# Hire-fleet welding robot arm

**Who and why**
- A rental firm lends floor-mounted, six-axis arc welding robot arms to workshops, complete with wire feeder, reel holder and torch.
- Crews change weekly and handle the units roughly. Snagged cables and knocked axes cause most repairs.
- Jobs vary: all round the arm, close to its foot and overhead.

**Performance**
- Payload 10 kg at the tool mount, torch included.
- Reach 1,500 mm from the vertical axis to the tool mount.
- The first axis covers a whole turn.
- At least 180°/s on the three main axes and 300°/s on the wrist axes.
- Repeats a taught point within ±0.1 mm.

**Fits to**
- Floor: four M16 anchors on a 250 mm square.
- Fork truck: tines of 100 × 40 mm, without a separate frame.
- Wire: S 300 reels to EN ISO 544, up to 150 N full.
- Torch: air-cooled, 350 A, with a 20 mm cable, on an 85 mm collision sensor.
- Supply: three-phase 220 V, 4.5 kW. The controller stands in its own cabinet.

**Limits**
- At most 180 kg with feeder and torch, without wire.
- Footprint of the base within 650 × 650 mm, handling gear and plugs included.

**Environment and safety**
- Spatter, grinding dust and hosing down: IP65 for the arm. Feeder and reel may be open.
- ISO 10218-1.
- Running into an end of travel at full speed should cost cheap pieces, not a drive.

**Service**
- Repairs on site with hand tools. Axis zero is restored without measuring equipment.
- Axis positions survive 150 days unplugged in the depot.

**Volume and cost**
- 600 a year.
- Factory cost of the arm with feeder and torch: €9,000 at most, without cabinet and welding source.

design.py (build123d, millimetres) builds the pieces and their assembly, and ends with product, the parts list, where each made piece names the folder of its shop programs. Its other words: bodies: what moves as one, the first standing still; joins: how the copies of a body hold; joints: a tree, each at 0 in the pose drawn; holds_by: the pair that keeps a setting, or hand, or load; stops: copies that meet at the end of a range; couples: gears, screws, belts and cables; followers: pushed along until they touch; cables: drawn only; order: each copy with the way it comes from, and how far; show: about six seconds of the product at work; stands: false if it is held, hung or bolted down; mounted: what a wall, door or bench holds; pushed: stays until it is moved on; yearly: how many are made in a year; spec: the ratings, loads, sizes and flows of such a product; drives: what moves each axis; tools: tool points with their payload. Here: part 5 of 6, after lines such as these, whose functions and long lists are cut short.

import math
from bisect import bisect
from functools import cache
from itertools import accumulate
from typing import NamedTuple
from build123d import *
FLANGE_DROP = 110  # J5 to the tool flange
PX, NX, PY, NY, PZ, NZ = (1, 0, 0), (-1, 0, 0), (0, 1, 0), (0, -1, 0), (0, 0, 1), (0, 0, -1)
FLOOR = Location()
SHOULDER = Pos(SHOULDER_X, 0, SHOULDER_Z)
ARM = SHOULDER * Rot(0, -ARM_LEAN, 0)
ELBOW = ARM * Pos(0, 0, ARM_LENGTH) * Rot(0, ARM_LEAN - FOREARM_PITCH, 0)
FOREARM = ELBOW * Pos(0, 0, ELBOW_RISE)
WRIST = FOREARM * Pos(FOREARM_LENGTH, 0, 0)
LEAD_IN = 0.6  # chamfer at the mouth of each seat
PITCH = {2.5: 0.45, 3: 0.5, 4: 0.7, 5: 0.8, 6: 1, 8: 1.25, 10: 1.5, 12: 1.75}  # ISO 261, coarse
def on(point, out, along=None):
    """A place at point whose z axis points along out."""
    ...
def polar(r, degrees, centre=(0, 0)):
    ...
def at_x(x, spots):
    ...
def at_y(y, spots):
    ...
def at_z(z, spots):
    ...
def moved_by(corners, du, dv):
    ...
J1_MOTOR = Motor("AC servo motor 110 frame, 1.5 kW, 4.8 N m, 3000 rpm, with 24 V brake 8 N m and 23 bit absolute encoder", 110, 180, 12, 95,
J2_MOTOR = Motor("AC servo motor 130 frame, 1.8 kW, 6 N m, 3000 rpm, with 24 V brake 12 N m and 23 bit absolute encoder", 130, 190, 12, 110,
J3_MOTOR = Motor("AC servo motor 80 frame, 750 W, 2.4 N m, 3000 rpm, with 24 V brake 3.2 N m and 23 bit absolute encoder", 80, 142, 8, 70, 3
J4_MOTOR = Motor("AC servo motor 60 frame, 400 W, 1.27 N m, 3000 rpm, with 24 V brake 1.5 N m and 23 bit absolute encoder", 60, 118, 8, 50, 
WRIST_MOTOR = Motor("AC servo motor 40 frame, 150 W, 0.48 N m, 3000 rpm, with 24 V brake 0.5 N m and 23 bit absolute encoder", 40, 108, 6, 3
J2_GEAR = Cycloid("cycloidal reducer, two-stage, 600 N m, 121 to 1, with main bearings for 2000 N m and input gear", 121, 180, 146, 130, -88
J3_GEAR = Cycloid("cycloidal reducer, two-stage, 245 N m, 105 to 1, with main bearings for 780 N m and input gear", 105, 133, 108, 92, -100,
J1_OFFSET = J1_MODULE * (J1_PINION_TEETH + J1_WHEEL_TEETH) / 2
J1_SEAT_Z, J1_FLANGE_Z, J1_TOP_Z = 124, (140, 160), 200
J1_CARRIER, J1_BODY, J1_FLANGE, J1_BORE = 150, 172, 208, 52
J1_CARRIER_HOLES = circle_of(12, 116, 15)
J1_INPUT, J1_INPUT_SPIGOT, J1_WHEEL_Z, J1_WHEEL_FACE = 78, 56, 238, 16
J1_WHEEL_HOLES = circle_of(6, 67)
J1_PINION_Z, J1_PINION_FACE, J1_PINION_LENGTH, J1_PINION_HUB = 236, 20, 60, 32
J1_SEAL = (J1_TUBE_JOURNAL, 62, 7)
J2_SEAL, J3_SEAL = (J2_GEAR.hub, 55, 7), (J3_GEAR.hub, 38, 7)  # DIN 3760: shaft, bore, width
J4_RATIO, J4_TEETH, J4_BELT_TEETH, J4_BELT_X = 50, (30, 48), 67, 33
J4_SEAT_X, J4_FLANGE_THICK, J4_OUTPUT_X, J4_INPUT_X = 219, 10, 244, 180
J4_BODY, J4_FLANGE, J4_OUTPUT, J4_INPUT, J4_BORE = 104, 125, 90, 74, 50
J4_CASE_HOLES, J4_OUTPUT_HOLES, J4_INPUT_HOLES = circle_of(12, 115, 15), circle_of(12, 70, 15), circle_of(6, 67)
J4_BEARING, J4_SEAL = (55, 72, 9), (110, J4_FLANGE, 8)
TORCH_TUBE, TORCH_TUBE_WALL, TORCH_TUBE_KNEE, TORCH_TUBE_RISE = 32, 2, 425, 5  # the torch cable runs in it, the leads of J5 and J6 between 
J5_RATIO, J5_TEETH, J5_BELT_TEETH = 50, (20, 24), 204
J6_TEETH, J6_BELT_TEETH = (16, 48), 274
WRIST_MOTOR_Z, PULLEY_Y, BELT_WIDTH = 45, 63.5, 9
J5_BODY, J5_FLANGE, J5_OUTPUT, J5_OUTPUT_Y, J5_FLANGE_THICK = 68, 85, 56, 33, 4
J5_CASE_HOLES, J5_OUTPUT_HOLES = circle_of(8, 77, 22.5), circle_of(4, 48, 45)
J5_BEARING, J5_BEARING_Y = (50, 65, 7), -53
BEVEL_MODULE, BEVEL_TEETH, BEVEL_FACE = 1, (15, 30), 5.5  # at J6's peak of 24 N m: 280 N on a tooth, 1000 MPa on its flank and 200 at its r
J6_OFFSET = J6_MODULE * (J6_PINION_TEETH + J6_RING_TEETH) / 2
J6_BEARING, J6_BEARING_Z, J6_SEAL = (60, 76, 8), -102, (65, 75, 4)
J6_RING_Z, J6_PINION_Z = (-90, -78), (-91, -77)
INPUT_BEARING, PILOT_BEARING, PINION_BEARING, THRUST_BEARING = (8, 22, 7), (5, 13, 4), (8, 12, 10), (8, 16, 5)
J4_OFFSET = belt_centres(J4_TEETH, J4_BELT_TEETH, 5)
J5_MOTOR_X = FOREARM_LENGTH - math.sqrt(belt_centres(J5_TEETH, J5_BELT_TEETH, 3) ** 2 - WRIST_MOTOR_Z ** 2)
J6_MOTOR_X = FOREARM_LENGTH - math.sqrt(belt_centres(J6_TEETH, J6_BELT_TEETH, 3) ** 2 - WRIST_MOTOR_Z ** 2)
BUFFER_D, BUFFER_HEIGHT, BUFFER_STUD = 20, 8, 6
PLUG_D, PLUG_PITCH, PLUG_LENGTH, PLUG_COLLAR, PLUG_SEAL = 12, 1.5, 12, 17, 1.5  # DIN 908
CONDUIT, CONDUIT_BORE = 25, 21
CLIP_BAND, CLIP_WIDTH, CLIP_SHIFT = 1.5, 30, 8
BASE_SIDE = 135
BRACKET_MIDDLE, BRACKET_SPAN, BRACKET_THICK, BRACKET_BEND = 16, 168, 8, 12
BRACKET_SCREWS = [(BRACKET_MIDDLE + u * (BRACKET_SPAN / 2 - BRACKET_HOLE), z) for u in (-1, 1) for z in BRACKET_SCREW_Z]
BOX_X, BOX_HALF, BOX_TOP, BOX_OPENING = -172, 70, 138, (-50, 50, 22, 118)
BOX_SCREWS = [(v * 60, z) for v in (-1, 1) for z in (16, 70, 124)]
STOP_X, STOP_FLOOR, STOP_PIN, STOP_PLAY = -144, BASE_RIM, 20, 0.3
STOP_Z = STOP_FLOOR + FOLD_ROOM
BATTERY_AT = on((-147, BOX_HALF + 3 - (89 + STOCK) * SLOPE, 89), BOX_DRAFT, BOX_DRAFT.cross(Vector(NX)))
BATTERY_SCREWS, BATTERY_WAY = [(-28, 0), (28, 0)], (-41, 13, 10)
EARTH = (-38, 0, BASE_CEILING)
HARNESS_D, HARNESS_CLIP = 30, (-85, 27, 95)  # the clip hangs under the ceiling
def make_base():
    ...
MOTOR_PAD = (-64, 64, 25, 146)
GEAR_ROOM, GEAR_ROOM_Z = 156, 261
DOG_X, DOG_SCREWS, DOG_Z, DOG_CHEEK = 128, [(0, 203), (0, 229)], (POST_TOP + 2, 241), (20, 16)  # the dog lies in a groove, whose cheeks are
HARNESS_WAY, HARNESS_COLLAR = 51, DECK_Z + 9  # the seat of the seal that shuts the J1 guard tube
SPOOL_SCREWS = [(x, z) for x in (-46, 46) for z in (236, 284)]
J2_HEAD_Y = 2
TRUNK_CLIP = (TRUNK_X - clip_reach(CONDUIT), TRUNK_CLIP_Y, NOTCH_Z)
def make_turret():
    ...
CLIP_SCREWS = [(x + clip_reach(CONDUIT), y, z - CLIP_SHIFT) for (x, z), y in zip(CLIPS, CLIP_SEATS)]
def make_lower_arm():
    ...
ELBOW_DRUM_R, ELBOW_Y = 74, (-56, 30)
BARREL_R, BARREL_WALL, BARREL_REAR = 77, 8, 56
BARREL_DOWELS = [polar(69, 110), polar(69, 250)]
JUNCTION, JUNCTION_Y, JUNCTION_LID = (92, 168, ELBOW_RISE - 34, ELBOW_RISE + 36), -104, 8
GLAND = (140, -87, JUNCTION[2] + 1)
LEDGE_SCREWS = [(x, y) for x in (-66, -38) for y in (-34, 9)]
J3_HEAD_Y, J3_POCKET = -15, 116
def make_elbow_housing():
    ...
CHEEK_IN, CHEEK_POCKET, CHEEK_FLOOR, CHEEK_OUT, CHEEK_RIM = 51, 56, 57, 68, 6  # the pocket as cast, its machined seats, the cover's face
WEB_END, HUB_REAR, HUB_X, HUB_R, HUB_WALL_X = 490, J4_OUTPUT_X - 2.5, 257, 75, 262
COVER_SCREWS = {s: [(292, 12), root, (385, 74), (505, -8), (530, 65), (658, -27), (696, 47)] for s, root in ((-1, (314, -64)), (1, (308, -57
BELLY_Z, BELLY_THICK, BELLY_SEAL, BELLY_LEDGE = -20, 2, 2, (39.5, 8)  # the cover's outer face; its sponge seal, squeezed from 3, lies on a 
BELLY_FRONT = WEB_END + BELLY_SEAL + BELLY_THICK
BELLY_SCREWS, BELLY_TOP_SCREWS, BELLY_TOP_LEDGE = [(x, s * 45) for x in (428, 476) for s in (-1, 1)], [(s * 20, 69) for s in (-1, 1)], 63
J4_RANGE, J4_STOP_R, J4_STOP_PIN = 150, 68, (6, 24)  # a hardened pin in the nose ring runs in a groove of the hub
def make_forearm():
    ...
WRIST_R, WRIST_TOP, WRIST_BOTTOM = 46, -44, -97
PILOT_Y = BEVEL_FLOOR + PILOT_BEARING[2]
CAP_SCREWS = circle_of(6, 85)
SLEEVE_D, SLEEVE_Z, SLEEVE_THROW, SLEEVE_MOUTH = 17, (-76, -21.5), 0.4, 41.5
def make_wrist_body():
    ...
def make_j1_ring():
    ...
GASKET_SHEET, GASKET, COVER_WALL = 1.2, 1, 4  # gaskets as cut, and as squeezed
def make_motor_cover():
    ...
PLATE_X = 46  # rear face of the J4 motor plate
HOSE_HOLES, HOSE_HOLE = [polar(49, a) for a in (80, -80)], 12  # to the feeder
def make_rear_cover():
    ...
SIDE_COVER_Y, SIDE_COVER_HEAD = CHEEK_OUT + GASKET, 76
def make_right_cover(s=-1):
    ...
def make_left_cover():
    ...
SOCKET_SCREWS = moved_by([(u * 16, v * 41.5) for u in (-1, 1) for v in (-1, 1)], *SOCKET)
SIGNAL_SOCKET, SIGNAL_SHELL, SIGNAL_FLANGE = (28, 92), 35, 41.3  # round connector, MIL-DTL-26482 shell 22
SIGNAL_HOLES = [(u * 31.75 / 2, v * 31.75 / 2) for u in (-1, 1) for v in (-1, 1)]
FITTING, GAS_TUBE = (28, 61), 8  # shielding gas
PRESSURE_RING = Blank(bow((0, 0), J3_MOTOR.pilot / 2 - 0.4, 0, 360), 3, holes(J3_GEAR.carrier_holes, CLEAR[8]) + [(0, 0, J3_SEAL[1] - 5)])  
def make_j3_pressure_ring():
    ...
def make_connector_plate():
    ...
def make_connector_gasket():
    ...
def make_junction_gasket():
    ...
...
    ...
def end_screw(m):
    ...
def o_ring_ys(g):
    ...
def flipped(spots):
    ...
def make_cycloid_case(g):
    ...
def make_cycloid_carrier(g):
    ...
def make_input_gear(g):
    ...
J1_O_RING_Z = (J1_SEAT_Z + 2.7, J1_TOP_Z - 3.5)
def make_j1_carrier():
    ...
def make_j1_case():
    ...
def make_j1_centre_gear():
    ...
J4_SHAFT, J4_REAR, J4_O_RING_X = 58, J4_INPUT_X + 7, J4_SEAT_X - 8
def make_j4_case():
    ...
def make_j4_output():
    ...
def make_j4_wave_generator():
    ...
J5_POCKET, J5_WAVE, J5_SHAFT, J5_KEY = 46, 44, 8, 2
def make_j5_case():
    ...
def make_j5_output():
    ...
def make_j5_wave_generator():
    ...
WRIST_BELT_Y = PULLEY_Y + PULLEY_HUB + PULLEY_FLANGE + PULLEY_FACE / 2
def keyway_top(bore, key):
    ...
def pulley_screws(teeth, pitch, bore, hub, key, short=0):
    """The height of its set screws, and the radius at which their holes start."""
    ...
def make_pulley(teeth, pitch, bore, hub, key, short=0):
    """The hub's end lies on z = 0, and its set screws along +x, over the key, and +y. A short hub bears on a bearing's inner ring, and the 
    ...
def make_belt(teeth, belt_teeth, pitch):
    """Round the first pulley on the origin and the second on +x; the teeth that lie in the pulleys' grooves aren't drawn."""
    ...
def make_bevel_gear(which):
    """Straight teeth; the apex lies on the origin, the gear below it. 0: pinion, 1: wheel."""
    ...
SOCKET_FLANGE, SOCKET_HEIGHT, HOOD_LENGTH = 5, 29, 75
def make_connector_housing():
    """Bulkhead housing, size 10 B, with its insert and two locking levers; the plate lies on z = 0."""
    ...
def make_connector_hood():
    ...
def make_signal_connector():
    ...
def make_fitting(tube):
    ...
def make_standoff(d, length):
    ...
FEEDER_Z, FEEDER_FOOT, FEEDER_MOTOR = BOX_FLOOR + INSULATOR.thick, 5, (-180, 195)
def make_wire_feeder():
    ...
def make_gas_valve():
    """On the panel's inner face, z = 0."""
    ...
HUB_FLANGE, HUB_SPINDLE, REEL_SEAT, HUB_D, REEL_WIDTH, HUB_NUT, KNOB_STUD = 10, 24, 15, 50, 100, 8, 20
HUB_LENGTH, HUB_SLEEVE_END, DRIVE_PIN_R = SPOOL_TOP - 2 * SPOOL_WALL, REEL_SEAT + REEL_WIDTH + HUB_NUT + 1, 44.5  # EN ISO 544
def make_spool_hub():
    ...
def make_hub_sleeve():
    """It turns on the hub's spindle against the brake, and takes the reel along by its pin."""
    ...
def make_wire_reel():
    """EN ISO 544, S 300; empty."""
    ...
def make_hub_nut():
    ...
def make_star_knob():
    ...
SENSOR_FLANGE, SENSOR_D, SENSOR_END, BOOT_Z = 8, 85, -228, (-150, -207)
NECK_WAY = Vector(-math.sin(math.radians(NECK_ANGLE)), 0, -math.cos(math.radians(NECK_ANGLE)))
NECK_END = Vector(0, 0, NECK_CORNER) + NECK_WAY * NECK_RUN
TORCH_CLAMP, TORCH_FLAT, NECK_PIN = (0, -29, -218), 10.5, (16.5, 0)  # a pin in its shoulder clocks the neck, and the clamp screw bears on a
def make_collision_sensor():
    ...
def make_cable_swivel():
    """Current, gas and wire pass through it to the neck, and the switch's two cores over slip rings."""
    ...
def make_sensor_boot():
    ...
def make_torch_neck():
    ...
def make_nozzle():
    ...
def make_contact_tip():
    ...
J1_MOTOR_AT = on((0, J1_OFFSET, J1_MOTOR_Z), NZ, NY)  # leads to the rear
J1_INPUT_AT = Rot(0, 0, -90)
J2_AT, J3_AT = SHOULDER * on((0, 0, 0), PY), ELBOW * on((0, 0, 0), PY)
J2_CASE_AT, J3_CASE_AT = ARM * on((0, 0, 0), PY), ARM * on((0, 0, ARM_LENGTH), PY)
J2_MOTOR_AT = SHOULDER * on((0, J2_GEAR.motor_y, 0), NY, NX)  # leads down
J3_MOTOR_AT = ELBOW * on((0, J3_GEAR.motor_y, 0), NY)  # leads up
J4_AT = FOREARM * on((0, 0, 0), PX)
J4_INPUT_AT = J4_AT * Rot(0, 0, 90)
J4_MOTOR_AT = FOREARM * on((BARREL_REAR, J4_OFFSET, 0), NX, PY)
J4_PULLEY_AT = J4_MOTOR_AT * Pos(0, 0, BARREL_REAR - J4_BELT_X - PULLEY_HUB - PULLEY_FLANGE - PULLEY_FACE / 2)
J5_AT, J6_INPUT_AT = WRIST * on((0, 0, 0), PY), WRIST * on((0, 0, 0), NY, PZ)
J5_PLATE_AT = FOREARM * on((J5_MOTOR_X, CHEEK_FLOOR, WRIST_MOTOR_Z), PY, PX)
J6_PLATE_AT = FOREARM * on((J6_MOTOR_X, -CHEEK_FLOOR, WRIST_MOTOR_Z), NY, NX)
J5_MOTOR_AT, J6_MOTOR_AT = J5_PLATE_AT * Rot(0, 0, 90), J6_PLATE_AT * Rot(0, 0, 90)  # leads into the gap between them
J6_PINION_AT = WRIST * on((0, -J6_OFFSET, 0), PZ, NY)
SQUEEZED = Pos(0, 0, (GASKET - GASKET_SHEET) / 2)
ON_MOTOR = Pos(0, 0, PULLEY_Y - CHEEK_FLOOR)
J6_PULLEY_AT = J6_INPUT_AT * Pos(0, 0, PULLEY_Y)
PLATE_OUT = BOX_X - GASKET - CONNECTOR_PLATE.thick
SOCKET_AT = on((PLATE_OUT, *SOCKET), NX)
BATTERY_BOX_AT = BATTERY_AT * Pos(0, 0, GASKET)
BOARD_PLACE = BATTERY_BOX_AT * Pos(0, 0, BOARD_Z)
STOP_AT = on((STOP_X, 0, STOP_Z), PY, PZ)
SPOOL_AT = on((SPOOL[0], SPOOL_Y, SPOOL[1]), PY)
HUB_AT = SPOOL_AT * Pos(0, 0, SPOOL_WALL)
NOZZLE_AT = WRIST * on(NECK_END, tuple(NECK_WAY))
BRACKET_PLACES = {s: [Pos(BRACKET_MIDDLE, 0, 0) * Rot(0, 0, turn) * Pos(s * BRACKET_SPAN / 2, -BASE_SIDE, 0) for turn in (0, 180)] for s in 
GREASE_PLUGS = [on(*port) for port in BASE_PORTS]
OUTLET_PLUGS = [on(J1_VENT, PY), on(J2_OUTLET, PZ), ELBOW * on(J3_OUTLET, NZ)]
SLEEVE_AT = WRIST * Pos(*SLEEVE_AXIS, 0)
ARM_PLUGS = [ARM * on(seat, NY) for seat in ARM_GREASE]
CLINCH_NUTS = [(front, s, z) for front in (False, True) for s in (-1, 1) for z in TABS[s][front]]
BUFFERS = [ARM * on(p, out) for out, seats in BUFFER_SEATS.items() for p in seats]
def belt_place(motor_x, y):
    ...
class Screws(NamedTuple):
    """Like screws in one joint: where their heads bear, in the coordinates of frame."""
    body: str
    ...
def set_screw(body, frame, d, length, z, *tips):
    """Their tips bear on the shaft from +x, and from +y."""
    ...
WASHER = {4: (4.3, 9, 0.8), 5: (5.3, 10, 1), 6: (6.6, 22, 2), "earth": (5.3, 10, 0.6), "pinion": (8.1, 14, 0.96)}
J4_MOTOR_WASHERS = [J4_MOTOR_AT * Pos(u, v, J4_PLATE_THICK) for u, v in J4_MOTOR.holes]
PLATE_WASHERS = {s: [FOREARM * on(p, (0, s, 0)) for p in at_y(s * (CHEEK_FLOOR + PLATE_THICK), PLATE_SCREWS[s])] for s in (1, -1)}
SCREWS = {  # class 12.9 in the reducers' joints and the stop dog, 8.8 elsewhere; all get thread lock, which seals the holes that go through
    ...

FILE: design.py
    "Bearing cap screw": Screws("wrist", WRIST, 3, 14, at_z(CAP_HEAD_Z, CAP_SCREWS), NZ),
    "Flange screw": Screws("flange", WRIST, 3, 12, at_z(FLANGE_HEAD_Z, FLANGE_SCREWS), NZ),
    "Adapter screw": Screws("flange", WRIST, 4, 12, at_z(ADAPTER_HEAD_Z, TOOL_SCREWS), NZ),
    "Sensor screw": Screws("flange", WRIST, 4, 16, at_z(ADAPTER_Z[0] - SENSOR_FLANGE, SENSOR_SCREWS), NZ),
    "Torch clamp screw": set_screw("flange", WRIST * Rot(0, 0, -90), 6, 16, TORCH_CLAMP[2], TORCH_FLAT),
    "Belly screw": Screws("forearm", FOREARM, 4, 10, at_z(BELLY_Z, BELLY_SCREWS), NZ, "ISO7380"),
    "Belly top screw": Screws("forearm", FOREARM, 4, 10, at_x(BELLY_FRONT, BELLY_TOP_SCREWS), PX, "ISO7380"),
    "Right cover screw": Screws("forearm", FOREARM, 4, 16, at_y(-SIDE_COVER_HEAD, COVER_SCREWS[-1]), NY),
    "Left cover screw": Screws("forearm", FOREARM, 4, 16, at_y(SIDE_COVER_HEAD, COVER_SCREWS[1]), PY),
    "Ledge screw with thread lock": Screws("elbow", ELBOW, 8, 18, at_z(SHELF_Z, LEDGE_SCREWS), PZ),
    "Feeder screw": Screws("elbow", ELBOW, 6, 20, at_z(FEEDER_Z + FEEDER_FOOT, FEEDER_SCREWS), PZ),
    "Panel screw": Screws("elbow", ELBOW, 3, 5, at_z(BOX_FLOOR + PANEL_THICK, FOOT_SCREWS), PZ, "ISO7380"),
    "Valve screw": Screws("elbow", ELBOW, 4, 8, at_x(FEEDER_X[0], VALVE_SCREWS), NX, "ISO7380"),
    "Right hood screw": Screws("elbow", ELBOW, 4, 6, at_y(-FEEDER_HALF, HOOD_SCREWS[-1]), NY, "ISO7380"),
    "Left hood screw": Screws("elbow", ELBOW, 4, 6, at_y(FEEDER_HALF, HOOD_SCREWS[1]), PY, "ISO7380"),
    "Hub screw": Screws("turret", FLOOR, 6, 16, at_y(MOTOR_PAD[3], moved_by(HUB_SCREWS, *SPOOL)), NY),
    "Spool bracket screw with thread lock": Screws("turret", FLOOR, 8, 18, at_y(SPOOL_Y, SPOOL_SCREWS), PY),
    "Connector screw": Screws("base", FLOOR, 4, 10, at_x(PLATE_OUT - SOCKET_FLANGE, SOCKET_SCREWS), NX),
    "Signal connector screw": Screws("base", FLOOR, 3, 8, at_x(PLATE_OUT - 3, moved_by(SIGNAL_HOLES, *SIGNAL_SOCKET)), NX),
    "Board screw": Screws("base", BOARD_PLACE, 3, 6, at_z(BOARD_THICK, BOARD_HOLES), PZ),
    "Battery box screw": Screws("base", BATTERY_BOX_AT, 4, 12, at_z(BATTERY_WALL, BATTERY_SCREWS), PZ, "ISO7380"),
    "Battery lid screw": Screws("base", BATTERY_BOX_AT, 4, 12, at_z(BATTERY_HEAD_Z, BATTERY_LID_SCREWS), PZ),
    "Connector plate screw": Screws("base", FLOOR, 5, 16, at_x(PLATE_OUT, BOX_SCREWS), NX),
    "Right bracket screw": Screws("base", FLOOR, 10, 20, at_y(-BASE_SIDE - BRACKET_THICK, BRACKET_SCREWS), NY),
    "Left bracket screw": Screws("base", FLOOR, 10, 20, at_y(BASE_SIDE + BRACKET_THICK, BRACKET_SCREWS), PY),
}


def screws(name):
    s = SCREWS[name]
    return [place * make_screw(s.standard, s.d, s.length) for place in s.places]


def lift(z):
    return Pos(0, 0, z)


J5_BEARING_AT = J6_INPUT_AT * lift(-J5_BEARING_Y)
INPUT_BEARING_AT, PILOT_BEARING_AT = J6_INPUT_AT * lift(TRUNNION_ROOM), J6_INPUT_AT * lift(-PILOT_Y)
PINION_BEARINGS = [J6_PINION_AT * lift(z) for z in NEEDLES_Z]
THRUST_BEARING_AT = J6_PINION_AT * lift(SLEEVE_Z[1])
J4_BEARING_AT = J4_AT * lift(BARREL_REAR - J4_BEARING[2])
PULLEYS = {"J4 motor pulley": (J4_TEETH[0], 5, J4_MOTOR.shaft, 24, J4_MOTOR.key), "J5 motor pulley": (J5_TEETH[0], 3, WRIST_MOTOR.shaft, 15, WRIST_MOTOR.key), "J5 pulley": (J5_TEETH[1], 3, J5_SHAFT, 15, J5_KEY),
           "J6 motor pulley": (J6_TEETH[0], 3, WRIST_MOTOR.shaft, 15, WRIST_MOTOR.key), "J6 pulley": (J6_TEETH[1], 3, INPUT_BEARING[0], 12, J6_KEY[0], INPUT_SHOULDER - PULLEY_Y)}
O_RINGS = {"J1 carrier O-ring": J1_CARRIER, "J1 case O-ring": J1_BODY, "J1 motor O-ring": J1_MOTOR.pilot, "J2 case O-ring": J2_GEAR.body, "J2 carrier O-ring": J2_GEAR.carrier,
           "J3 case O-ring": J3_GEAR.body, "J3 carrier O-ring": J3_GEAR.carrier, "J4 O-ring": J4_BODY}

if __name__ == "__main__":
    assembly = Compound(children=[
        FLOOR * make_base(),  # Base-1
        *[place * piece for piece in [make_fork_bracket()] for place in BRACKET_PLACES[1]],  # Fork bracket
        *[place * piece for piece in [make_mirrored_fork_bracket()] for place in BRACKET_PLACES[-1]],  # Mirrored fork bracket
        on((BOX_X - GASKET, 0, 0), PX) * SQUEEZED * make_connector_gasket(),  # Connector gasket-1
        on((PLATE_OUT, 0, 0), PX) * make_connector_plate(),  # Connector plate-1
        SOCKET_AT * make_connector_housing(),  # Connector housing-1
        SOCKET_AT * lift(SOCKET_HEIGHT) * make_connector_hood(),  # Connector hood-1
        on((PLATE_OUT, *SIGNAL_SOCKET), NX) * make_signal_connector(),  # Signal connector-1
        on((PLATE_OUT, *FITTING), NX) * make_fitting(GAS_TUBE),  # Gas fitting-1
        BATTERY_AT * SQUEEZED * make_battery_gasket(),  # Battery gasket-1
        BATTERY_BOX_AT * make_battery_box(),  # Battery box-1
        BATTERY_BOX_AT * make_battery_lid(),  # Battery lid-1
        BOARD_PLACE * make_battery_board(),  # Battery board-1
        *[place * make_grease_plug() for place in GREASE_PLUGS],  # Grease plug
        on(EARTH, NZ, NX) * make_earth_terminal(),  # Earth terminal-1
        on(EARTH, NZ) * lift(EARTH_PALM) * make_ring(*WASHER["earth"]),  # Earth washer-1
        FLOOR * make_j1_guard_tube(),  # J1 guard tube-1
        on(HARNESS_CLIP, NZ, PY) * make_clip(HARNESS_D),  # Harness clip-1
        STOP_AT * make_j1_stop_pin(),  # J1 stop pin-1
        on((STOP_X, SLIDER.thick / 2, STOP_Z), NY) * make_stop_slider(),  # Stop slider-1
        *[on((STOP_X, s * SLIDER.thick / 2, STOP_Z), (0, s, 0)) * make_j1_stop_buffer() for s in (-1, 1)],  # J1 stop buffer
        FLOOR * make_j1_carrier(),  # J1 reducer carrier-1
        FLOOR * make_j1_case(),  # J1 reducer case-1
        J1_INPUT_AT * make_j1_centre_gear(),  # J1 reducer centre gear-1
        lift(J1_O_RING_Z[0]) * make_o_ring(J1_CARRIER),  # J1 carrier O-ring-1
        lift(J1_O_RING_Z[1]) * make_o_ring(J1_BODY),  # J1 case O-ring-1
        J1_INPUT_AT * lift(J1_WHEEL_Z) * make_j1_wheel(),  # J1 wheel-1
        FLOOR * make_j1_ring(),  # J1 ring-1
        FLOOR * make_turret(),  # Turret-1
        on((0, 0, GEAR_ROOM_Z + J1_SEAL[2]), NZ) * make_seal(J1_SEAL),  # J1 seal-1
        on((0, 0, HARNESS_COLLAR + BUNG_HEAD), NZ, PX) * make_harness_seal(),  # Harness seal-1
        J1_MOTOR_AT * make_motor_case(J1_MOTOR),  # J1 motor-1
        J1_MOTOR_AT * make_motor_rotor(J1_MOTOR),  # J1 motor rotor-1
        J1_MOTOR_AT * lift(J1_MOTOR.pilot_length / 2) * make_o_ring(J1_MOTOR.pilot),  # J1 motor O-ring-1
        on((0, J1_OFFSET, J1_PINION_Z), PZ, NY) * make_j1_pinion(),  # J1 pinion-1
        on((0, J1_OFFSET, J1_PINION_Z), NZ) * make_ring(*WASHER[6]),  # Pinion washer-1
        on((DOG_X, 0, 0), PX) * make_stop_dog(),  # Stop dog-1
        *[place * make_grease_plug() for place in OUTLET_PLUGS],  # Outlet plug
        on(TRUNK_CLIP, PZ, NX) * make_clip(CONDUIT),  # Trunk clip-1
        FLOOR * make_spool_bracket(),  # Spool bracket-1
        SPOOL_AT * Rot(0, 0, -OUTLET_ANGLE) * make_spool_housing(),  # Spool housing-1
        SPOOL_AT * Rot(0, 0, -OUTLET_ANGLE) * make_outlet_trim(),  # Outlet trim-1
        HUB_AT * make_spool_hub(),  # Spool hub-1
        HUB_AT * make_hub_sleeve(),  # Hub sleeve-1
        HUB_AT * lift(REEL_SEAT) * make_wire_reel(),  # Wire reel-1
        HUB_AT * lift(REEL_SEAT + REEL_WIDTH) * make_hub_nut(),  # Hub nut-1
        SPOOL_AT * on((0, 0, SPOOL_TOP), NZ) * make_spool_lid(),  # Spool lid-1
        SPOOL_AT * lift(SPOOL_TOP) * make_star_knob(),  # Star knob-1
        J2_AT * make_cycloid_carrier(J2_GEAR),  # J2 reducer carrier-1
        J2_CASE_AT * make_cycloid_case(J2_GEAR),  # J2 reducer case-1
        J2_AT * Rot(0, 0, 180) * make_input_gear(J2_GEAR),  # J2 reducer input gear-1
        J2_CASE_AT * lift(o_ring_ys(J2_GEAR)[0]) * make_o_ring(J2_GEAR.body),  # J2 case O-ring-1
        J2_AT * lift(o_ring_ys(J2_GEAR)[1]) * make_o_ring(J2_GEAR.carrier),  # J2 carrier O-ring-1
        SHOULDER * on((0, J2_HEAD_Y, 0), NY) * make_seal(J2_SEAL),  # J2 seal-1
        J2_MOTOR_AT * make_motor_case(J2_MOTOR),  # J2 motor-1
        J2_MOTOR_AT * make_motor_rotor(J2_MOTOR),  # J2 motor rotor-1
        ARM * make_lower_arm(),  # Lower arm-1
        *[ARM * on(p, NY) * make_clip(CONDUIT) for p in CLIP_SCREWS],  # Conduit clip
        *[place * make_grease_plug() for place in ARM_PLUGS],  # Arm plug
        *[place * make_buffer() for place in BUFFERS],  # Stop buffer
        J3_AT * make_cycloid_carrier(J3_GEAR),  # J3 reducer carrier-1
        J3_CASE_AT * make_cycloid_case(J3_GEAR),  # J3 reducer case-1
        J3_AT * make_input_gear(J3_GEAR),  # J3 reducer input gear-1
        J3_CASE_AT * lift(o_ring_ys(J3_GEAR)[0]) * make_o_ring(J3_GEAR.body),  # J3 case O-ring-1
        J3_AT * lift(o_ring_ys(J3_GEAR)[1]) * make_o_ring(J3_GEAR.carrier),  # J3 carrier O-ring-1
        ELBOW * on((0, J3_HEAD_Y, 0), NY) * make_seal(J3_SEAL),  # J3 seal-1
        ELBOW * on((0, J3_HEAD_Y + PRESSURE_RING.thick, 0), NY) * make_j3_pressure_ring(),  # J3 pressure ring-1
        J3_MOTOR_AT * make_motor_case(J3_MOTOR),  # J3 motor-1
        J3_MOTOR_AT * make_motor_rotor(J3_MOTOR),  # J3 motor rotor-1
        J3_AT * lift(ELBOW_Y[1]) * SQUEEZED * make_motor_cover_gasket(),  # Motor cover gasket-1
        J3_AT * lift(ELBOW_Y[1] + GASKET) * make_motor_cover(),  # Motor cover-1
        ELBOW * make_elbow_housing(),  # Elbow housing-1
        ELBOW * on(GLAND, NZ) * make_gland(),  # Conduit gland-1
        ELBOW * on((0, JUNCTION_Y, 0), NY) * SQUEEZED * make_junction_gasket(),  # Junction gasket-1
        ELBOW * on((0, JUNCTION_Y - GASKET, 0), NY) * make_junction_lid(),  # Junction lid-1
        J4_AT * make_j4_case(),  # J4 reducer case-1
        J4_AT * make_j4_output(),  # J4 reducer output-1
        J4_INPUT_AT * make_j4_wave_generator(),  # J4 reducer wave generator-1
        J4_AT * lift(J4_O_RING_X) * make_o_ring(J4_BODY),  # J4 O-ring-1
        J4_AT * lift(J4_SEAT_X) * make_nose_ring(),  # Nose ring-1
        J4_AT * on((0, 0, J4_SEAT_X + NOSE_LENGTH - 1), NZ) * make_seal(J4_SEAL),  # J4 seal-1
        J4_AT * Pos(0, -J4_STOP_R, J4_SEAT_X + NOSE_LENGTH - STOP_PIN_SUNK) * make_dowel(*J4_STOP_PIN),  # J4 stop pin-1
        J4_INPUT_AT * make_j4_drive_tube(),  # J4 drive tube-1
        J4_BEARING_AT * make_inner_ring(J4_BEARING),  # J4 bearing inner ring-1
        J4_BEARING_AT * make_outer_ring(J4_BEARING),  # J4 bearing outer ring-1
        J4_AT * lift(PLATE_X) * make_j4_motor_plate(),  # J4 motor plate-1
        *[J4_AT * Pos(u, v, BARREL_REAR - 8) * make_dowel(5, 16) for u, v in BARREL_DOWELS],  # Plate dowel
        J4_MOTOR_AT * make_motor_case(J4_MOTOR),  # J4 motor-1
        J4_MOTOR_AT * make_motor_rotor(J4_MOTOR),  # J4 motor rotor-1
        *[place * make_ring(*WASHER[5]) for place in J4_MOTOR_WASHERS],  # J4 motor washer
        J4_PULLEY_AT * make_pulley(*PULLEYS["J4 motor pulley"]),  # J4 motor pulley-1
        J4_INPUT_AT * make_j4_pulley(),  # J4 pulley-1
        FOREARM * on((J4_BELT_X, J4_OFFSET, 0), PX, NY) * make_belt(J4_TEETH, J4_BELT_TEETH, 5),  # J4 belt-1
        FOREARM * make_rear_cover(),  # Rear cover-1
        J4_AT * lift(PLATE_X - GASKET) * SQUEEZED * make_rear_gasket(),  # Rear gasket-1
        J4_AT * make_tube_bearing(),  # Tube bearing-1
        J4_AT * on((0, 0, COVER_WALL_X[1]), NZ) * make_seal(TUBE_SEAL),  # Tube seal-1
        J4_AT * Pos(*HOSE_HOLES[0], COVER_WALL_X[0]) * make_grommet(GAS_TUBE, HOSE_HOLE),  # Hose grommet-1
        J4_AT * Pos(*HOSE_HOLES[1], COVER_WALL_X[0]) * make_grommet(LEADS["feeder"][0], HOSE_HOLE),  # Cable grommet-1
        *[J4_AT * Pos(u, v) * piece for piece in [make_hose_sleeve()] for u, v in HOSE_HOLES],  # Hose sleeve
        J4_AT * Rot(0, 0, SHROUD_TURN) * make_j4_shroud(),  # J4 shroud-1
        J4_AT * on((*LEAD_HOLE, BARREL_REAR + BUNG_HEAD), NZ, PX) * make_elbow_lead_clamp(),  # Elbow lead clamp-1
        ELBOW * make_shelf_bracket(),  # Shelf bracket-1
        ELBOW * make_feeder_shelf(),  # Feeder shelf-1
        ELBOW * lift(BOX_FLOOR) * make_insulating_plate(),  # Insulating plate-1
        ELBOW * make_wire_feeder(),  # Wire feeder-1
        ELBOW * make_front_panel(),  # Front panel-1
        ELBOW * make_rear_panel(),  # Rear panel-1

        *[ELBOW * on((SCREW_X[front], s * (PANEL_HALF - PANEL_THICK), z), (0, -s, 0)) * make_clinch_nut() for front, s, z in CLINCH_NUTS],  # Clinch nut
        ELBOW * on((FEEDER_X[0] + PANEL_THICK, (VALVE_SCREWS[0][0] + VALVE_SCREWS[1][0]) / 2, VALVE_SCREWS[0][1]), PX) * make_gas_valve(),  # Gas valve-1
        ELBOW * make_feeder_hood(),  # Feeder hood-1
        *[ELBOW * on((x, FEEDER_HALF - HOOD_THICK, z), NY) * make_clinch_nut() for x, z in HATCH_SCREWS],  # Hatch nut
        ELBOW * on((0, FEEDER_HALF + HATCH.thick, 0), NY) * make_feeder_hatch(),  # Feeder hatch-1
        *[ELBOW * on((x, FEEDER_HALF + HATCH.thick, z), PY) * make_thumb_screw() for x, z in HATCH_SCREWS],  # Thumb screw
        ELBOW * on((FEEDER_X[0], *LEAD_GLAND), NX) * make_lead_gland(),  # Lead gland-1
        ELBOW * on((FEEDER_X[0] + PANEL_THICK, *LEAD_GLAND), PX) * make_gland_nut(),  # Gland nut-1
        FOREARM * make_forearm(),  # Forearm-1
        J4_AT * make_j4_guard_tube(),  # J4 guard tube-1
        *[J4_AT * on((u, v, PLATE_X), NZ) * make_standoff(4, BUSH_POST) for u, v in BUSH_SCREWS],  # Bush post
        J4_AT * lift(BUSH_X) * make_guard_tube_bush(),  # Guard tube bush-1
        FOREARM * make_belly_cover(),  # Belly cover-1
        FOREARM * on((BELLY_FRONT, 0, BELLY_HOLE[0]), NX) * make_belly_grommet(),  # Belly grommet-1
        FOREARM * make_belly_seal(),  # Belly seal-1
        FOREARM * make_torch_cable_tube(),  # Torch cable tube-1
        J4_AT * on((0, 0, HUB_WALL_X + BUNG_HEAD), NZ, PX) * make_forearm_lead_clamp(),  # Forearm lead clamp-1
        FOREARM * on((0, -CHEEK_OUT, 0), NY) * SQUEEZED * make_right_gasket(),  # Right gasket-1
        FOREARM * on((0, SIDE_COVER_Y, 0), NY) * SQUEEZED * make_left_gasket(),  # Left gasket-1
        FOREARM * make_right_cover(),  # Right cover-1
        FOREARM * make_left_cover(),  # Left cover-1
        *[place * piece for piece in [make_wrist_motor_plate()] for place in (J5_PLATE_AT, J6_PLATE_AT)],  # Wrist motor plate
        *[place * make_ring(*WASHER[4]) for s in (1, -1) for place in PLATE_WASHERS[s]],  # Plate washer
        J5_MOTOR_AT * make_motor_case(WRIST_MOTOR),  # J5 motor-1
        J5_MOTOR_AT * make_motor_rotor(WRIST_MOTOR),  # J5 motor rotor-1
        J6_MOTOR_AT * make_motor_case(WRIST_MOTOR),  # J6 motor-1
        J6_MOTOR_AT * make_motor_rotor(WRIST_MOTOR),  # J6 motor rotor-1
        J5_MOTOR_AT * ON_MOTOR * make_pulley(*PULLEYS["J5 motor pulley"]),  # J5 motor pulley-1
        J6_MOTOR_AT * ON_MOTOR * make_pulley(*PULLEYS["J6 motor pulley"]),  # J6 motor pulley-1
        J5_AT * lift(PULLEY_Y) * make_pulley(*PULLEYS["J5 pulley"]),  # J5 pulley-1
        J6_PULLEY_AT * make_pulley(*PULLEYS["J6 pulley"]),  # J6 pulley-1
        J6_INPUT_AT * Pos(J6_KEY_FLOOR, 0, J6_KEY_START) * make_key(*J6_KEY),  # J6 pulley key-1
        belt_place(J5_MOTOR_X, WRIST_BELT_Y) * make_belt(J5_TEETH, J5_BELT_TEETH, 3),  # J5 belt-1
        belt_place(J6_MOTOR_X, -WRIST_BELT_Y) * make_belt(J6_TEETH, J6_BELT_TEETH, 3),  # J6 belt-1
        J5_AT * make_j5_case(),  # J5 reducer case-1
        J5_AT * make_j5_output(),  # J5 reducer output-1
        J5_AT * make_j5_wave_generator(),  # J5 reducer wave generator-1
        J5_BEARING_AT * make_inner_ring(J5_BEARING),  # J5 bearing inner ring-1
        J5_BEARING_AT * make_outer_ring(J5_BEARING),  # J5 bearing outer ring-1
        WRIST * make_wrist_body(),  # Wrist body-1
        WRIST * make_j6_guard_sleeve(),  # J6 guard sleeve-1
        WRIST * on((0, 0, 0), NY) * make_trunnion(),  # Trunnion-1
        INPUT_BEARING_AT * make_inner_ring(INPUT_BEARING),  # Input bearing inner ring-1
        INPUT_BEARING_AT * make_outer_ring(INPUT_BEARING),  # Input bearing outer ring-1
        PILOT_BEARING_AT * make_inner_ring(PILOT_BEARING),  # Pilot bearing inner ring-1
        PILOT_BEARING_AT * make_outer_ring(PILOT_BEARING),  # Pilot bearing outer ring-1
        J6_INPUT_AT * make_j6_input_shaft(),  # J6 input shaft-1
        WRIST * on((0, -J6_OFFSET, 0), PY, PZ) * make_bevel_gear(0),  # Bevel pinion-1
        J6_PINION_AT * make_bevel_gear(1),  # Bevel wheel-1
        J6_PINION_AT * make_j6_pinion_shaft(),  # J6 pinion shaft-1
        J6_PINION_AT * lift(J6_PINION_Z[1]) * make_ring(*WASHER["pinion"]),  # Pinion thrust washer-1
        *[place * make_needle_bearing_needles() for place in PINION_BEARINGS],  # Pinion bearing needles
        *[place * make_needle_bearing_cup() for place in PINION_BEARINGS],  # Pinion bearing cup
        SLEEVE_AT * make_bearing_sleeve(),  # Bearing sleeve-1
        J6_PINION_AT * lift(THRUST_TOP) * make_ring(*SHIM),  # Bevel shim-1
        THRUST_BEARING_AT * make_thrust_seat(),  # Thrust bearing housing washer-1
        THRUST_BEARING_AT * make_thrust_collar(),  # Thrust bearing shaft washer-1
        SLEEVE_AT * lift(SLEEVE_MOUTH - LEAD_IN) * make_sealing_cap(),  # Sealing cap-1
        WRIST * Rot(0, 0, 90) * make_j6_ring_gear(),  # J6 ring gear-1
        WRIST * lift(J6_GROOVE_Z + J6_CORD / 2) * make_thin_o_ring(GUARD_D, J6_CORD),  # J6 O-ring-1
        WRIST * lift(J6_BEARING_Z) * make_inner_ring(J6_BEARING),  # J6 bearing inner ring-1
        WRIST * lift(J6_BEARING_Z) * make_outer_ring(J6_BEARING),  # J6 bearing outer ring-1
        WRIST * lift((WRIST_BOTTOM + CAP_GROOVE[1]) / 2) * make_thin_o_ring(*CAP_O_RING),  # Cap O-ring-1
        WRIST * make_j6_bearing_cap(),  # J6 bearing cap-1
        WRIST * lift(CAP_BOTTOM) * make_seal(J6_SEAL),  # J6 seal-1
        WRIST * make_tool_flange(),  # Tool flange-1
        WRIST * Pos(*TOOL_PIN, -FLANGE_DROP - 5) * make_dowel(3, 10),  # Tool pin-1
        WRIST * make_torch_adapter(),  # Torch adapter-1
        WRIST * make_collision_sensor(),  # Collision sensor-1
        WRIST * Pos(*SENSOR_PIN, ADAPTER_Z[0] - 5) * make_dowel(4, 12),  # Sensor pin-1
        WRIST * make_cable_swivel(),  # Cable swivel-1
        WRIST * make_sensor_boot(),  # Sensor boot-1
        WRIST * make_torch_neck(),  # Torch neck-1
        NOZZLE_AT * lift(38) * make_contact_tip(),  # Contact tip-1
        NOZZLE_AT * make_nozzle(),  # Gas nozzle-1
        *screws("J1 case screw"),  # J1 case screw
        *screws("J1 carrier screw"),  # J1 carrier screw
        *screws("Earth screw"),  # Earth screw
        *screws("J1 wheel screw"),  # J1 wheel screw
        *screws("J1 pinion screw"),  # J1 pinion screw
        *screws("J1 motor screw"),  # J1 motor screw
        *screws("Stop dog screw"),  # Stop dog screw
        *screws("Stop pin set screw"),  # Stop pin set screw
        *screws("J2 case screw"),  # J2 case screw
        *screws("J2 carrier screw"),  # J2 carrier screw
        *screws("J2 motor screw"),  # J2 motor screw
        *screws("J2 input screw"),  # J2 input screw
        *screws("J3 case screw"),  # J3 case screw
        *screws("J3 carrier screw"),  # J3 carrier screw
        *screws("J3 motor screw"),  # J3 motor screw
        *screws("J3 input screw"),  # J3 input screw
        *screws("Motor cover screw"),  # Motor cover screw
        *screws("Clip screw"),  # Clip screw
        *screws("Trunk clip screw"),  # Trunk clip screw
        *screws("Harness clip screw"),  # Harness clip screw
        *screws("Drive tube screw"),  # Drive tube screw
        *screws("J4 case screw"),  # J4 case screw
        *screws("Nose screw"),  # Nose screw
        *screws("J4 motor screw"),  # J4 motor screw
        *screws("J4 motor set screw"),  # J4 motor set screw
        *screws("J4 pulley set screw"),  # J4 pulley set screw
        *screws("Bush screw"),  # Bush screw
        *screws("Shroud screw"),  # Shroud screw
        *screws("Tube bearing screw"),  # Tube bearing screw
        *screws("J4 output screw"),  # J4 output screw
        *screws("Rear cover screw"),  # Rear cover screw
        *screws("Lid screw"),  # Lid screw
        *screws("J5 case screw"),  # J5 case screw
        *screws("J5 output screw"),  # J5 output screw
        *screws("Trunnion screw"),  # Trunnion screw
        *screws("J5 motor screw"),  # J5 motor screw
        *screws("J6 motor screw"),  # J6 motor screw
        *screws("J5 plate screw"),  # J5 plate screw
        *screws("J6 plate screw"),  # J6 plate screw
        *screws("J5 motor set screw"),  # J5 motor set screw
        *screws("J6 motor set screw"),  # J6 motor set screw
        *screws("J5 pulley set screw"),  # J5 pulley set screw
        *screws("J6 pulley set screw"),  # J6 pulley set screw
        *screws("Bevel pinion set screw"),  # Bevel pinion set screw
        *screws("Bevel wheel set screw"),  # Bevel wheel set screw
        *screws("Sleeve set screw"),  # Sleeve set screw
        *screws("Grease screw"),  # Grease screw
        *screws("Bevel grease screw"),  # Bevel grease screw
        *screws("Bearing cap screw"),  # Bearing cap screw
        *screws("Flange screw"),  # Flange screw
        *screws("Adapter screw"),  # Adapter screw
        *screws("Sensor screw"),  # Sensor screw
        *screws("Torch clamp screw"),  # Torch clamp screw
        *screws("Belly screw"),  # Belly screw
        *screws("Belly top screw"),  # Belly top screw
        *screws("Right cover screw"),  # Right cover screw
        *screws("Left cover screw"),  # Left cover screw
        *screws("Ledge screw with thread lock"),  # Ledge screw with thread lock
        *screws("Feeder screw"),  # Feeder screw
        *screws("Panel screw"),  # Panel screw
        *screws("Valve screw"),  # Valve screw
        *screws("Right hood screw"),  # Right hood screw
        *screws("Left hood screw"),  # Left hood screw
        *screws("Hub screw"),  # Hub screw
        *screws("Spool bracket screw with thread lock"),  # Spool bracket screw with thread lock
        *screws("Connector screw"),  # Connector screw
        *screws("Signal connector screw"),  # Signal connector screw
        *screws("Board screw"),  # Board screw
        *screws("Battery box screw"),  # Battery box screw
        *screws("Battery lid screw"),  # Battery lid screw
        *screws("Connector plate screw"),  # Connector plate screw
        *screws("Right bracket screw"),  # Right bracket screw
        *screws("Left bracket screw"),  # Left bracket screw
    ])


# ---------------------------------------------------------------- the product
WHITE, GREY, BLACK = "#f2f2f4 paint", "#76818f paint", "#222225 paint"
CAST, WROUGHT, IRON, GEAR_STEEL, PLATE, SHEET, NBR = "aluminium A356", "aluminium 6061-T6", "ductile iron", "case-hardening steel 16MnCr5", "mild steel S235", "steel DC01", "rubber NBR"
MADE = {
    "Base": (IRON, GREY), "Turret": (IRON, WHITE), "J1 ring": (CAST, WHITE), "Lower arm": (CAST, WHITE), "Elbow housing": (CAST, WHITE), "Forearm": (CAST, WHITE), "Wrist body": (CAST, WHITE),
    "Motor cover": (CAST, WHITE), "Rear cover": (CAST, WHITE), "Right cover": (CAST, WHITE), "Left cover": (CAST, WHITE), "Belly cover": ("aluminium 5052-H32", WHITE),
    "Junction lid": (WROUGHT, WHITE), "J4 motor plate": (WROUGHT, WHITE), "Nose ring": (WROUGHT, WHITE), "J6 bearing cap": (WROUGHT, "aluminium"), "Torch adapter": (WROUGHT, "black aluminium"),
    "J4 drive tube": (WROUGHT, "aluminium"), "J4 pulley": (WROUGHT, "aluminium"), "J4 guard tube": (WROUGHT, "aluminium"), "Wrist motor plate": (WROUGHT, "aluminium"), "Bearing sleeve": ("steel C45", "bright steel"),
    "J1 guard tube": ("steel C45", "bright steel"), "Trunnion": ("steel C45", "bright steel"), "J6 input shaft": ("alloy steel 42CrMo4", "bright steel"), "Tool flange": ("alloy steel 42CrMo4", "blackened steel"),
    "J1 wheel": (GEAR_STEEL, "bright steel"), "J1 pinion": (GEAR_STEEL, "bright steel"), "J6 ring gear": (GEAR_STEEL, "bright steel"), "J6 pinion shaft": (GEAR_STEEL, "bright steel"),
    "Stop dog": ("alloy steel 42CrMo4", "blackened steel"), "Fork bracket": (PLATE, GREY), "Mirrored fork bracket": (PLATE, GREY), "Connector plate": (PLATE, GREY),
    "Shelf bracket": (PLATE, BLACK), "Feeder shelf": (PLATE, BLACK), "Spool bracket": (PLATE, BLACK), "Feeder hood": (SHEET, BLACK), "Front panel": (SHEET, BLACK), "Rear panel": (SHEET, BLACK),
    "Spool housing": (SHEET, BLACK), "Spool lid": (SHEET, BLACK), "Insulating plate": ("phenolic laminate", "brown plastic"), "Battery board": ("FR4", "green plastic"),
    "Connector gasket": (NBR, "black rubber"), "Junction gasket": (NBR, "#d8d8da rubber"), "Motor cover gasket": (NBR, "#d8d8da rubber"), "Right gasket": (NBR, "#d8d8da rubber"), "Left gasket": (NBR, "#d8d8da rubber"),
    "J6 guard sleeve": ("acetal (POM)", "white plastic"), "Rear gasket": (NBR, "#d8d8da rubber"),
    "J1 stop pin": ("alloy steel 42CrMo4", "zinc steel"), "Stop slider": ("alloy steel 42CrMo4", "zinc steel"), "J3 pressure ring": ("steel C45", "blackened steel"), "Guard tube bush": ("acetal (POM)", "white plastic"), "Feeder hatch": (SHEET, BLACK),
    "J4 shroud": ("PA6-GF30", "black plastic"), "Hose sleeve": ("acetal (POM)", "white plastic"), "Tube bearing": ("acetal (POM)", "white plastic"), "Torch cable tube": (WROUGHT, "aluminium"),
    "Harness seal": (NBR, "black rubber"), "Elbow lead clamp": (NBR, "black rubber"), "Forearm lead clamp": (NBR, "black rubber"), "Battery gasket": (NBR, "black rubber"),
    "J1 stop buffer": (PLATE, "zinc steel"),
}


def thread(start, way, d, length, male=False, pitch=None):
    return {"male": male, "d": d, "pitch": pitch or PITCH[d], "from": list(start), "to": list(Vector(start) + Vector(way) * length)}


def tapped(spots, z, way, d, depth):
    return [thread((u, v, z), way, d, depth) for u, v in spots]


def bought(label, material, finish, grams, threads=()):
    return {"bought": label, "material": material, "finish": finish, "grams": grams, **({"threads": list(threads)} if threads else {})}


def motor_pieces(axis, m):
    return {f"{axis} motor": bought(m.label, "aluminium", "#2b2b2e paint", round(0.78 * m.grams), () if m.large else tapped(m.holes, 0, NZ, m.screw, m.plate + 2)),
            f"{axis} motor rotor": bought(m.label, "steel", "bright steel", round(0.22 * m.grams), tapped([(0, 0)], m.shaft_length, NZ, end_screw(m), 18) if m.large else ())}


def cycloid_pieces(axis, g):
    return {f"{axis} reducer case": bought(g.label, "alloy steel", WHITE, g.grams[0]),
            f"{axis} reducer carrier": bought(g.label, "alloy steel", "grey steel", g.grams[1], tapped(flipped(g.carrier_holes), g.carrier_y, NZ, g.carrier_screw, 22)),
            f"{axis} reducer input gear": bought(g.label, "alloy steel", "bright steel", g.grams[2])}


def bearing_pieces(name, label, grams=None):
    return {f"{name} {part} ring": bought(label, "bearing steel", "bright steel", round(grams * share)) if grams else {"bought": label} for part, share in (("inner", 0.35), ("outer", 0.65))}


def sized(sizes):
    return " x ".join(f"{v:g}" for v in sizes)


J1_LABEL = "cycloidal reducer, hollow, 490 N m, 33 to 1, with main bearings for 1760 N m and centre gear"
J4_LABEL = "strain wave reducer, large-bore hollow unit 32, 50 to 1, 76 N m, bore 50, with crossed roller bearing"
J5_LABEL = "strain wave reducer, flat unit 20, 50 to 1, 25 N m, with crossed roller bearing and input shaft"
CONNECTOR = "heavy-duty connector 10 B, three modules: 6 x 40 A, 8 x 16 A and 8 x 10 A, 400 V, IP65"
HUB = "spool hub with friction brake and drive pin, for S 300 reels"
NEEDLE_LABEL, THRUST_LABEL = f"drawn cup needle bearing HK0810, {sized(PINION_BEARING)}", f"thrust ball bearing F8-16M, {sized(THRUST_BEARING)}"
SENSOR = "torch collision sensor 85 mm, insulated, 24 V switch, with boot and with a swivel for endless rotation: 350 A, gas, wire and two slip rings"
ENCLOSURE = "die-cast box 98 x 64 x 34, with sealed lid, IP66"
BOUGHT = {
    **motor_pieces("J1", J1_MOTOR), **motor_pieces("J2", J2_MOTOR), **motor_pieces("J3", J3_MOTOR), **motor_pieces("J4", J4_MOTOR), **motor_pieces("J5", WRIST_MOTOR), **motor_pieces("J6", WRIST_MOTOR),
    **cycloid_pieces("J2", J2_GEAR), **cycloid_pieces("J3", J3_GEAR),
    "J1 reducer carrier": bought(J1_LABEL, "alloy steel", "grey steel", 7000, tapped(J1_CARRIER_HOLES, J1_SEAT_Z, PZ, 10, 22)),
    "J1 reducer case": bought(J1_LABEL, "alloy steel", "blackened steel", 5900),
    "J1 reducer centre gear": bought(J1_LABEL, "alloy steel", "bright steel", 1300, tapped(J1_WHEEL_HOLES, J1_WHEEL_Z, NZ, 5, 12)),
    "J4 reducer case": bought(J4_LABEL, "alloy steel", "grey steel", 1900),
    "J4 reducer output": bought(J4_LABEL, "bearing steel", "bright steel", 600, tapped(J4_OUTPUT_HOLES, J4_OUTPUT_X, NZ, 5, 12)),
    "J4 reducer wave generator": bought(J4_LABEL, "alloy steel", "bright steel", 400, tapped(J4_INPUT_HOLES, J4_INPUT_X, PZ, 3, 6)),
    "J5 reducer case": bought(J5_LABEL, "alloy steel", "grey steel", 430),
    "J5 reducer output": bought(J5_LABEL, "bearing steel", "bright steel", 230, tapped(J5_OUTPUT_HOLES, J5_OUTPUT_Y, PZ, 5, 11)),
    "J5 reducer wave generator": bought(J5_LABEL, "alloy steel", "bright steel", 120),
    **bearing_pieces("J4 bearing", f"thin section ball bearing 61811, {sized(J4_BEARING)}, sealed, 8.5 kN", 83),
    **bearing_pieces("J5 bearing", f"thin section ball bearing 61810, {sized(J5_BEARING)}, sealed, 6.1 kN", 52),
    **bearing_pieces("J6 bearing", f"crossed roller bearing {sized(J6_BEARING)}, 8.7 kN", 90),
    **bearing_pieces("Input bearing", "BEARING 608"), **bearing_pieces("Pilot bearing", "BEARING 695"),
    "Pinion bearing cup": bought(NEEDLE_LABEL, "case-hardened sheet steel", "bright steel", 1.65), "Pinion bearing needles": bought(NEEDLE_LABEL, "bearing steel", "bright steel", 1.35),
    "Thrust bearing housing washer": bought(THRUST_LABEL, "bearing steel", "bright steel", 2.5), "Thrust bearing shaft washer": bought(THRUST_LABEL, "bearing steel", "bright steel", 1.5),
    "Bevel shim": bought(f"shim ring DIN988 {sized(SHIM)}", "spring steel", "bright steel", 0.3), "Pinion thrust washer": bought("bronze thrust washer 8 x 14 x 1", "phosphor bronze", "bronze", 1),
    "Sealing cap": bought(f"sealing cap {SLEEVE_D} x 5, NBR on steel", NBR, "black rubber", 2),
    **{f"{axis} seal": bought(f"rotary shaft seal {sized(seal)}, type A, NBR", NBR, "black rubber", round(seal[1] / 4)) for axis, seal in (("J1", J1_SEAL), ("J2", J2_SEAL), ("J3", J3_SEAL), ("J4", J4_SEAL), ("J6", J6_SEAL), ("Tube", TUBE_SEAL))},
    **{name: {"bought": f"ORING {o_ring_bore(d)}x{CORD}"} for name, d in O_RINGS.items()}, "J6 O-ring": {"bought": f"ORING {GUARD_D}x{J6_CORD}"}, "Cap O-ring": {"bought": "ORING {}x{}".format(*CAP_O_RING)},
    **{name: bought(f"timing pulley HTD {p[1]}M, {p[0]} teeth, for a 9 mm belt, bore {p[2]}, {p[3]} mm hub, {f'keyway {p[4]}, ' if p[4] else ''}tapped twice M3", "aluminium 6061", "aluminium", round(p[0] * p[1] ** 2 / 12),
                    [thread((*polar(r, a), z), (*polar(-1, a), 0), 3, r - keyway_top(p[2], key)) for z, r in [pulley_screws(*p)] for a, key in ((0, p[4]), (90, 0))]) for name, p in PULLEYS.items()},
    **{f"{axis} belt": {**bought(f"timing belt HTD {pitch}M, {pitch} mm pitch, 9 wide, endless, {teeth * pitch} long", "rubber", "black rubber", round(teeth * pitch ** 2 / 150)), "flexible": True}
       for axis, teeth, pitch in (("J4", J4_BELT_TEETH, 5), ("J5", J5_BELT_TEETH, 3), ("J6", J6_BELT_TEETH, 3))},
    **{name: bought(f"bevel gear, module {BEVEL_MODULE}, {BEVEL_TEETH[k]} teeth, 2 to 1, hardened and lapped", "alloy steel", "blackened steel", 6 + 16 * k, [thread((BEVEL_HUBS[k] / 2, 0, -BEVEL_SET[k]), NX, 3, (BEVEL_HUBS[k] - BEVEL_BORES[k]) / 2)])
       for k, name in enumerate(("Bevel pinion", "Bevel wheel"))},
    "Connector housing": bought(CONNECTOR, "aluminium", "#b4bfcc paint", 330), "Connector hood": bought(CONNECTOR, "aluminium", "#b4bfcc paint", 290),
    "Signal connector": bought("round bayonet connector, shell 22, square flange, 55 contacts 7.5 A, IP67", "aluminium", "nickel", 55),
    "Gas fitting": bought(f"push-in bulkhead fitting M10x1 for {GAS_TUBE} mm tube", "brass", "nickel", 18, [thread((0, 0, 0), NZ, 10, 8, True, 1)]),
    "Bush post": bought(f"hexagon standoff M4 x {BUSH_POST}, male and female", "brass", "nickel", 7, [thread((0, 0, 0), NZ, 4, 8, True), thread((0, 0, BUSH_POST), NZ, 4, 9)]),
    "Battery box": bought(ENCLOSURE, "aluminium", GREY, 120, [*tapped(BATTERY_LID_SCREWS, BATTERY_RIM, NZ, 4, 10), *tapped(BOARD_HOLES, BOARD_Z, NZ, 3, 6)]), "Battery lid": bought(ENCLOSURE, "aluminium", GREY, 55),
    **{name: bought("screw plug DIN908 M12x1.5, with bonded seal", "steel", finish, 14, [thread((0, 0, 0), NZ, PLUG_D, PLUG_LENGTH - PLUG_SEAL, True, PLUG_PITCH)]) for name, finish in (("Grease plug", GREY), ("Arm plug", WHITE), ("Outlet plug", WHITE))},
    "Stop buffer": bought(f"polyurethane buffer {BUFFER_D} x {BUFFER_HEIGHT}, M6 stud", "TPU", "#8c8c92 rubber", 8, [thread((0, 0, 0), NZ, BUFFER_STUD, 7, True)]),
    **{name: bought(f"nylon P-clip {d} mm, {CLIP_WIDTH} wide, M5", "PA6", "white plastic", 9) for name, d in (("Conduit clip", CONDUIT), ("Trunk clip", CONDUIT), ("Harness clip", HARNESS_D))},
    "Conduit gland": bought(f"conduit gland M25x1.5 for {CONDUIT} mm conduit, with a sealing insert round its lines, IP67", "brass", "#c9cbd0 paint", 48, [thread((0, 0, 0), NZ, 25, 8, True, 1.5)]),
    "Lead gland": bought("brass cable gland M25 x 1.5, cable 10 to 17 mm, IP68", "brass", "nickel", 73, [thread((0, 0, 0), NZ, 25, 8, True, 1.5)]),
    "Gland nut": bought("brass locknut M25 x 1.5", "brass", "nickel", 7, [thread((0, 0, 0), PZ, 25, 3.5, False, 1.5)]),
    "Thumb screw": bought("knurled thumb screw M4 x 8, with collar, head 16 x 9.5", "steel", "blackened steel", 8, [thread((0, 0, 0), NZ, 4, 8, True)]), "Hatch nut": {"bought": "CLINCH M4"},
    **{name: bought(f"sealing grommet for a {d} mm line, {HOSE_HOLE} mm hole, 4 mm wall, IP67", "rubber", "black rubber", 1) for name, d in (("Hose grommet", GAS_TUBE), ("Cable grommet", LEADS["feeder"][0]))},
    "Belly seal": bought("self-adhesive closed-cell EPDM sponge strip 12 x 3, 660 long", "foam", "#d8d8da rubber", 4),
    "Belly grommet": bought(f"rubber end grommet for a {TORCH_TUBE} mm tube, {BELLY_HOLE[1]} mm hole, {BELLY_THICK} mm wall", "rubber", "black rubber", 7), "Outlet trim": bought("rubber edge guard, U-section for a 1.2 mm wall, 220 long", "rubber", "black rubber", 4),
    "Earth terminal": bought("bare ring terminal 4 mm2, M5", "copper, tinned", "tin", 2),
    "Clinch nut": {"bought": "CLINCH M4"}, "Earth washer": bought("toothed lock washer DIN6798 A 5.3", "spring steel", "zinc steel", 0.3),
    "J6 pulley key": bought("parallel key DIN6885 B 2 x 2 x 10", "steel", "bright steel", 0.3),
    "Pinion washer": bought("large washer DIN440 M6", "steel", "zinc steel", 5), "J4 motor washer": {"bought": "ISO7089 M5"}, "Plate washer": {"bought": "ISO7089 M4"},
    "Plate dowel": {"bought": "ISO2338 5x16"}, "J4 stop pin": bought("hardened dowel pin {} m6 x {}, steel, ISO 8734".format(*J4_STOP_PIN), "hardened steel, 60 HRC", "ground steel", 5), "Tool pin": {"bought": "ISO2338 3x10"}, "Sensor pin": {"bought": "ISO2338 4x12"},
    "Wire feeder": bought("wire feeder, four rolls 37 mm, 24 V 80 W geared motor with encoder, insulated frame", "PA6-GF30", "dark grey plastic", 3200),
    "Gas valve": bought("solenoid valve 24 V 5 W for shielding gas", "brass", "brass", 130, tapped([(-10, 0), (10, 0)], 0, PZ, 4, 8)),
    "Spool hub": bought(HUB, "aluminium", "aluminium", 330, [*tapped(flipped(HUB_SCREWS), 0, PZ, 6, HUB_FLANGE), thread((0, 0, HUB_LENGTH), NZ, 8, KNOB_STUD + 2)]),
    "Hub sleeve": bought(HUB, "PA6", "black plastic", 160, [thread((0, 0, HUB_SLEEVE_END), NZ, HUB_D, HUB_NUT + 3, True, 3)]),
    "Hub nut": bought("nut M50x3 of the spool hub", "PA6", "black plastic", 20, [thread((0, 0, 0), PZ, HUB_D, HUB_NUT, False, 3)]),
    "Wire reel": bought("wire reel S 300, empty", "PS", "black plastic", 760),
    "Star knob": bought("star knob 40, M8 x 20", "PA6", "black plastic", 28, [thread((0, 0, 0), NZ, 8, KNOB_STUD, True)]),

    "Collision sensor": bought(SENSOR, "aluminium", "#141416 paint", 850, [thread(TORCH_CLAMP, PY, 6, 17)]), "Sensor boot": bought(SENSOR, "rubber", "black rubber", 70), "Cable swivel": bought(SENSOR, "brass", "brass", 400),
    "Torch neck": bought("MIG torch neck 31 degrees, air-cooled, 350 A, with locating pin", "copper", "#141416 plastic", 620, [thread(NECK_END, NECK_WAY, 14, 12, True, 1), thread(NECK_END + NECK_WAY * 38, -NECK_WAY, 6, 10)]),
    "Gas nozzle": bought("gas nozzle, 13 mm bore, insulated", "copper", "#141416 paint", 45, [thread((0, 0, 0), PZ, 14, 12, False, 1)]),
    "Contact tip": bought("contact tip M6, CuCrZr, for 1.2 mm wire", "copper", "copper", 12, [thread((0, 0, 0), NZ, 6, 8, True)]),
}
BRIGHT = [f"{name} screw" for name in ("Right cover", "Left cover", "Rear cover", "Motor cover", "Lid", "Nose", "Belly", "Clip", "Trunk clip", "Belly top", "Battery lid", "Grease", "Bevel grease", "Signal connector", "Connector", "Connector plate", "J2 case", "J3 case", "Bearing cap")]
PANELS = ("Rear panel", "Front panel")
COUNT = {"Fork bracket": 2, "Mirrored fork bracket": 2, "Clinch nut": len(CLINCH_NUTS), "J1 stop buffer": 2, "Conduit clip": 2, "Grease plug": 2, "Arm plug": 2, "Hose sleeve": 2, "Stop buffer": 4, "Plate dowel": 2, "J4 motor washer": 4, "Wrist motor plate": 2, "Plate washer": 8,
         "Outlet plug": 3, "Bush post": 2, "Hatch nut": 2, "Thumb screw": 2, "Pinion bearing needles": 2, "Pinion bearing cup": 2, **{name: len(s.spots) for name, s in SCREWS.items()}}


def copies(*names):
    """All copies of each piece; a name with a number, or a group's, stands for itself."""
    return [c for n in names for c in ([n] if n[0] == "@" or n.rpartition("-")[2].isdigit() else [f"{n}-{k + 1}" for k in range(COUNT.get(n, 1))])]


BODIES = {
    "base": ["Base"],
    "turret": ["Turret", "J1 ring", "J1 reducer case", "J1 case O-ring", "J1 seal", "Harness seal", "J1 motor", "J1 motor O-ring", "Stop dog", "Spool bracket", "Spool housing", "Outlet trim", "Spool hub", "Spool lid", "Star knob",
               "J2 reducer carrier", "J2 carrier O-ring", "J2 seal", "J2 motor", "Outlet plug-1", "Outlet plug-2", "Trunk clip"],
    "J1 stop": ["Stop slider", "J1 stop buffer"],
    "reel": ["Hub sleeve", "Wire reel", "Hub nut"],
    "J1 input": ["J1 reducer centre gear", "J1 wheel"],
    "J1 rotor": ["J1 motor rotor", "J1 pinion", "Pinion washer"],
    "lower arm": ["Lower arm", "J2 reducer case", "J2 case O-ring", "J3 reducer case", "J3 case O-ring", "Conduit clip", "Arm plug", "Stop buffer"],
    "J2 rotor": ["J2 motor rotor", "J2 reducer input gear"],
    "elbow": ["Elbow housing", "J3 reducer carrier", "J3 carrier O-ring", "J3 seal", "J3 pressure ring", "Outlet plug-3", "J3 motor", "Motor cover gasket", "Motor cover", "Conduit gland", "Junction gasket", "Junction lid",
              "J4 reducer case", "J4 O-ring", "Nose ring", "J4 seal", "J4 stop pin", "J4 bearing outer ring", "J4 motor plate", "Plate dowel", "J4 motor", "J4 motor washer", "J4 belt", "Rear cover", "Rear gasket", "Hose grommet", "Cable grommet",
              "J4 shroud", "Hose sleeve", "Elbow lead clamp", "Tube bearing", "Tube seal",
              "Shelf bracket", "Feeder shelf", "Insulating plate", "Wire feeder", "Front panel", "Rear panel", "Clinch nut", "Gas valve", "Feeder hood",
              "Hatch nut", "Feeder hatch", "Thumb screw", "Lead gland", "Gland nut", "Bush post", "Guard tube bush"],
    "J3 rotor": ["J3 motor rotor", "J3 reducer input gear"],
    "J4 input": ["J4 reducer wave generator", "J4 drive tube", "J4 bearing inner ring", "J4 pulley"],
    "J4 rotor": ["J4 motor rotor", "J4 motor pulley"],
    "forearm": ["Forearm", "J4 reducer output", "J4 guard tube", "Torch cable tube", "Forearm lead clamp", "Belly cover", "Belly grommet", "Belly seal", "Right gasket", "Left gasket", "Right cover", "Left cover", "Wrist motor plate", "Plate washer", "J5 motor", "J6 motor", "J5 belt", "J6 belt", "J5 reducer case", "J5 bearing outer ring"],
    "J5 input": ["J5 reducer wave generator", "J5 pulley"],
    "J5 rotor": ["J5 motor rotor", "J5 motor pulley"],
    "J6 rotor": ["J6 motor rotor", "J6 motor pulley"],
    "wrist": ["Wrist body", "J6 guard sleeve", "J5 reducer output", "J5 bearing inner ring", "Trunnion", "Input bearing outer ring", "Pilot bearing outer ring", "Pinion bearing cup", "Bearing sleeve",
              "Thrust bearing housing washer", "Sealing cap", "J6 bearing outer ring", "Cap O-ring", "J6 bearing cap", "J6 seal"],
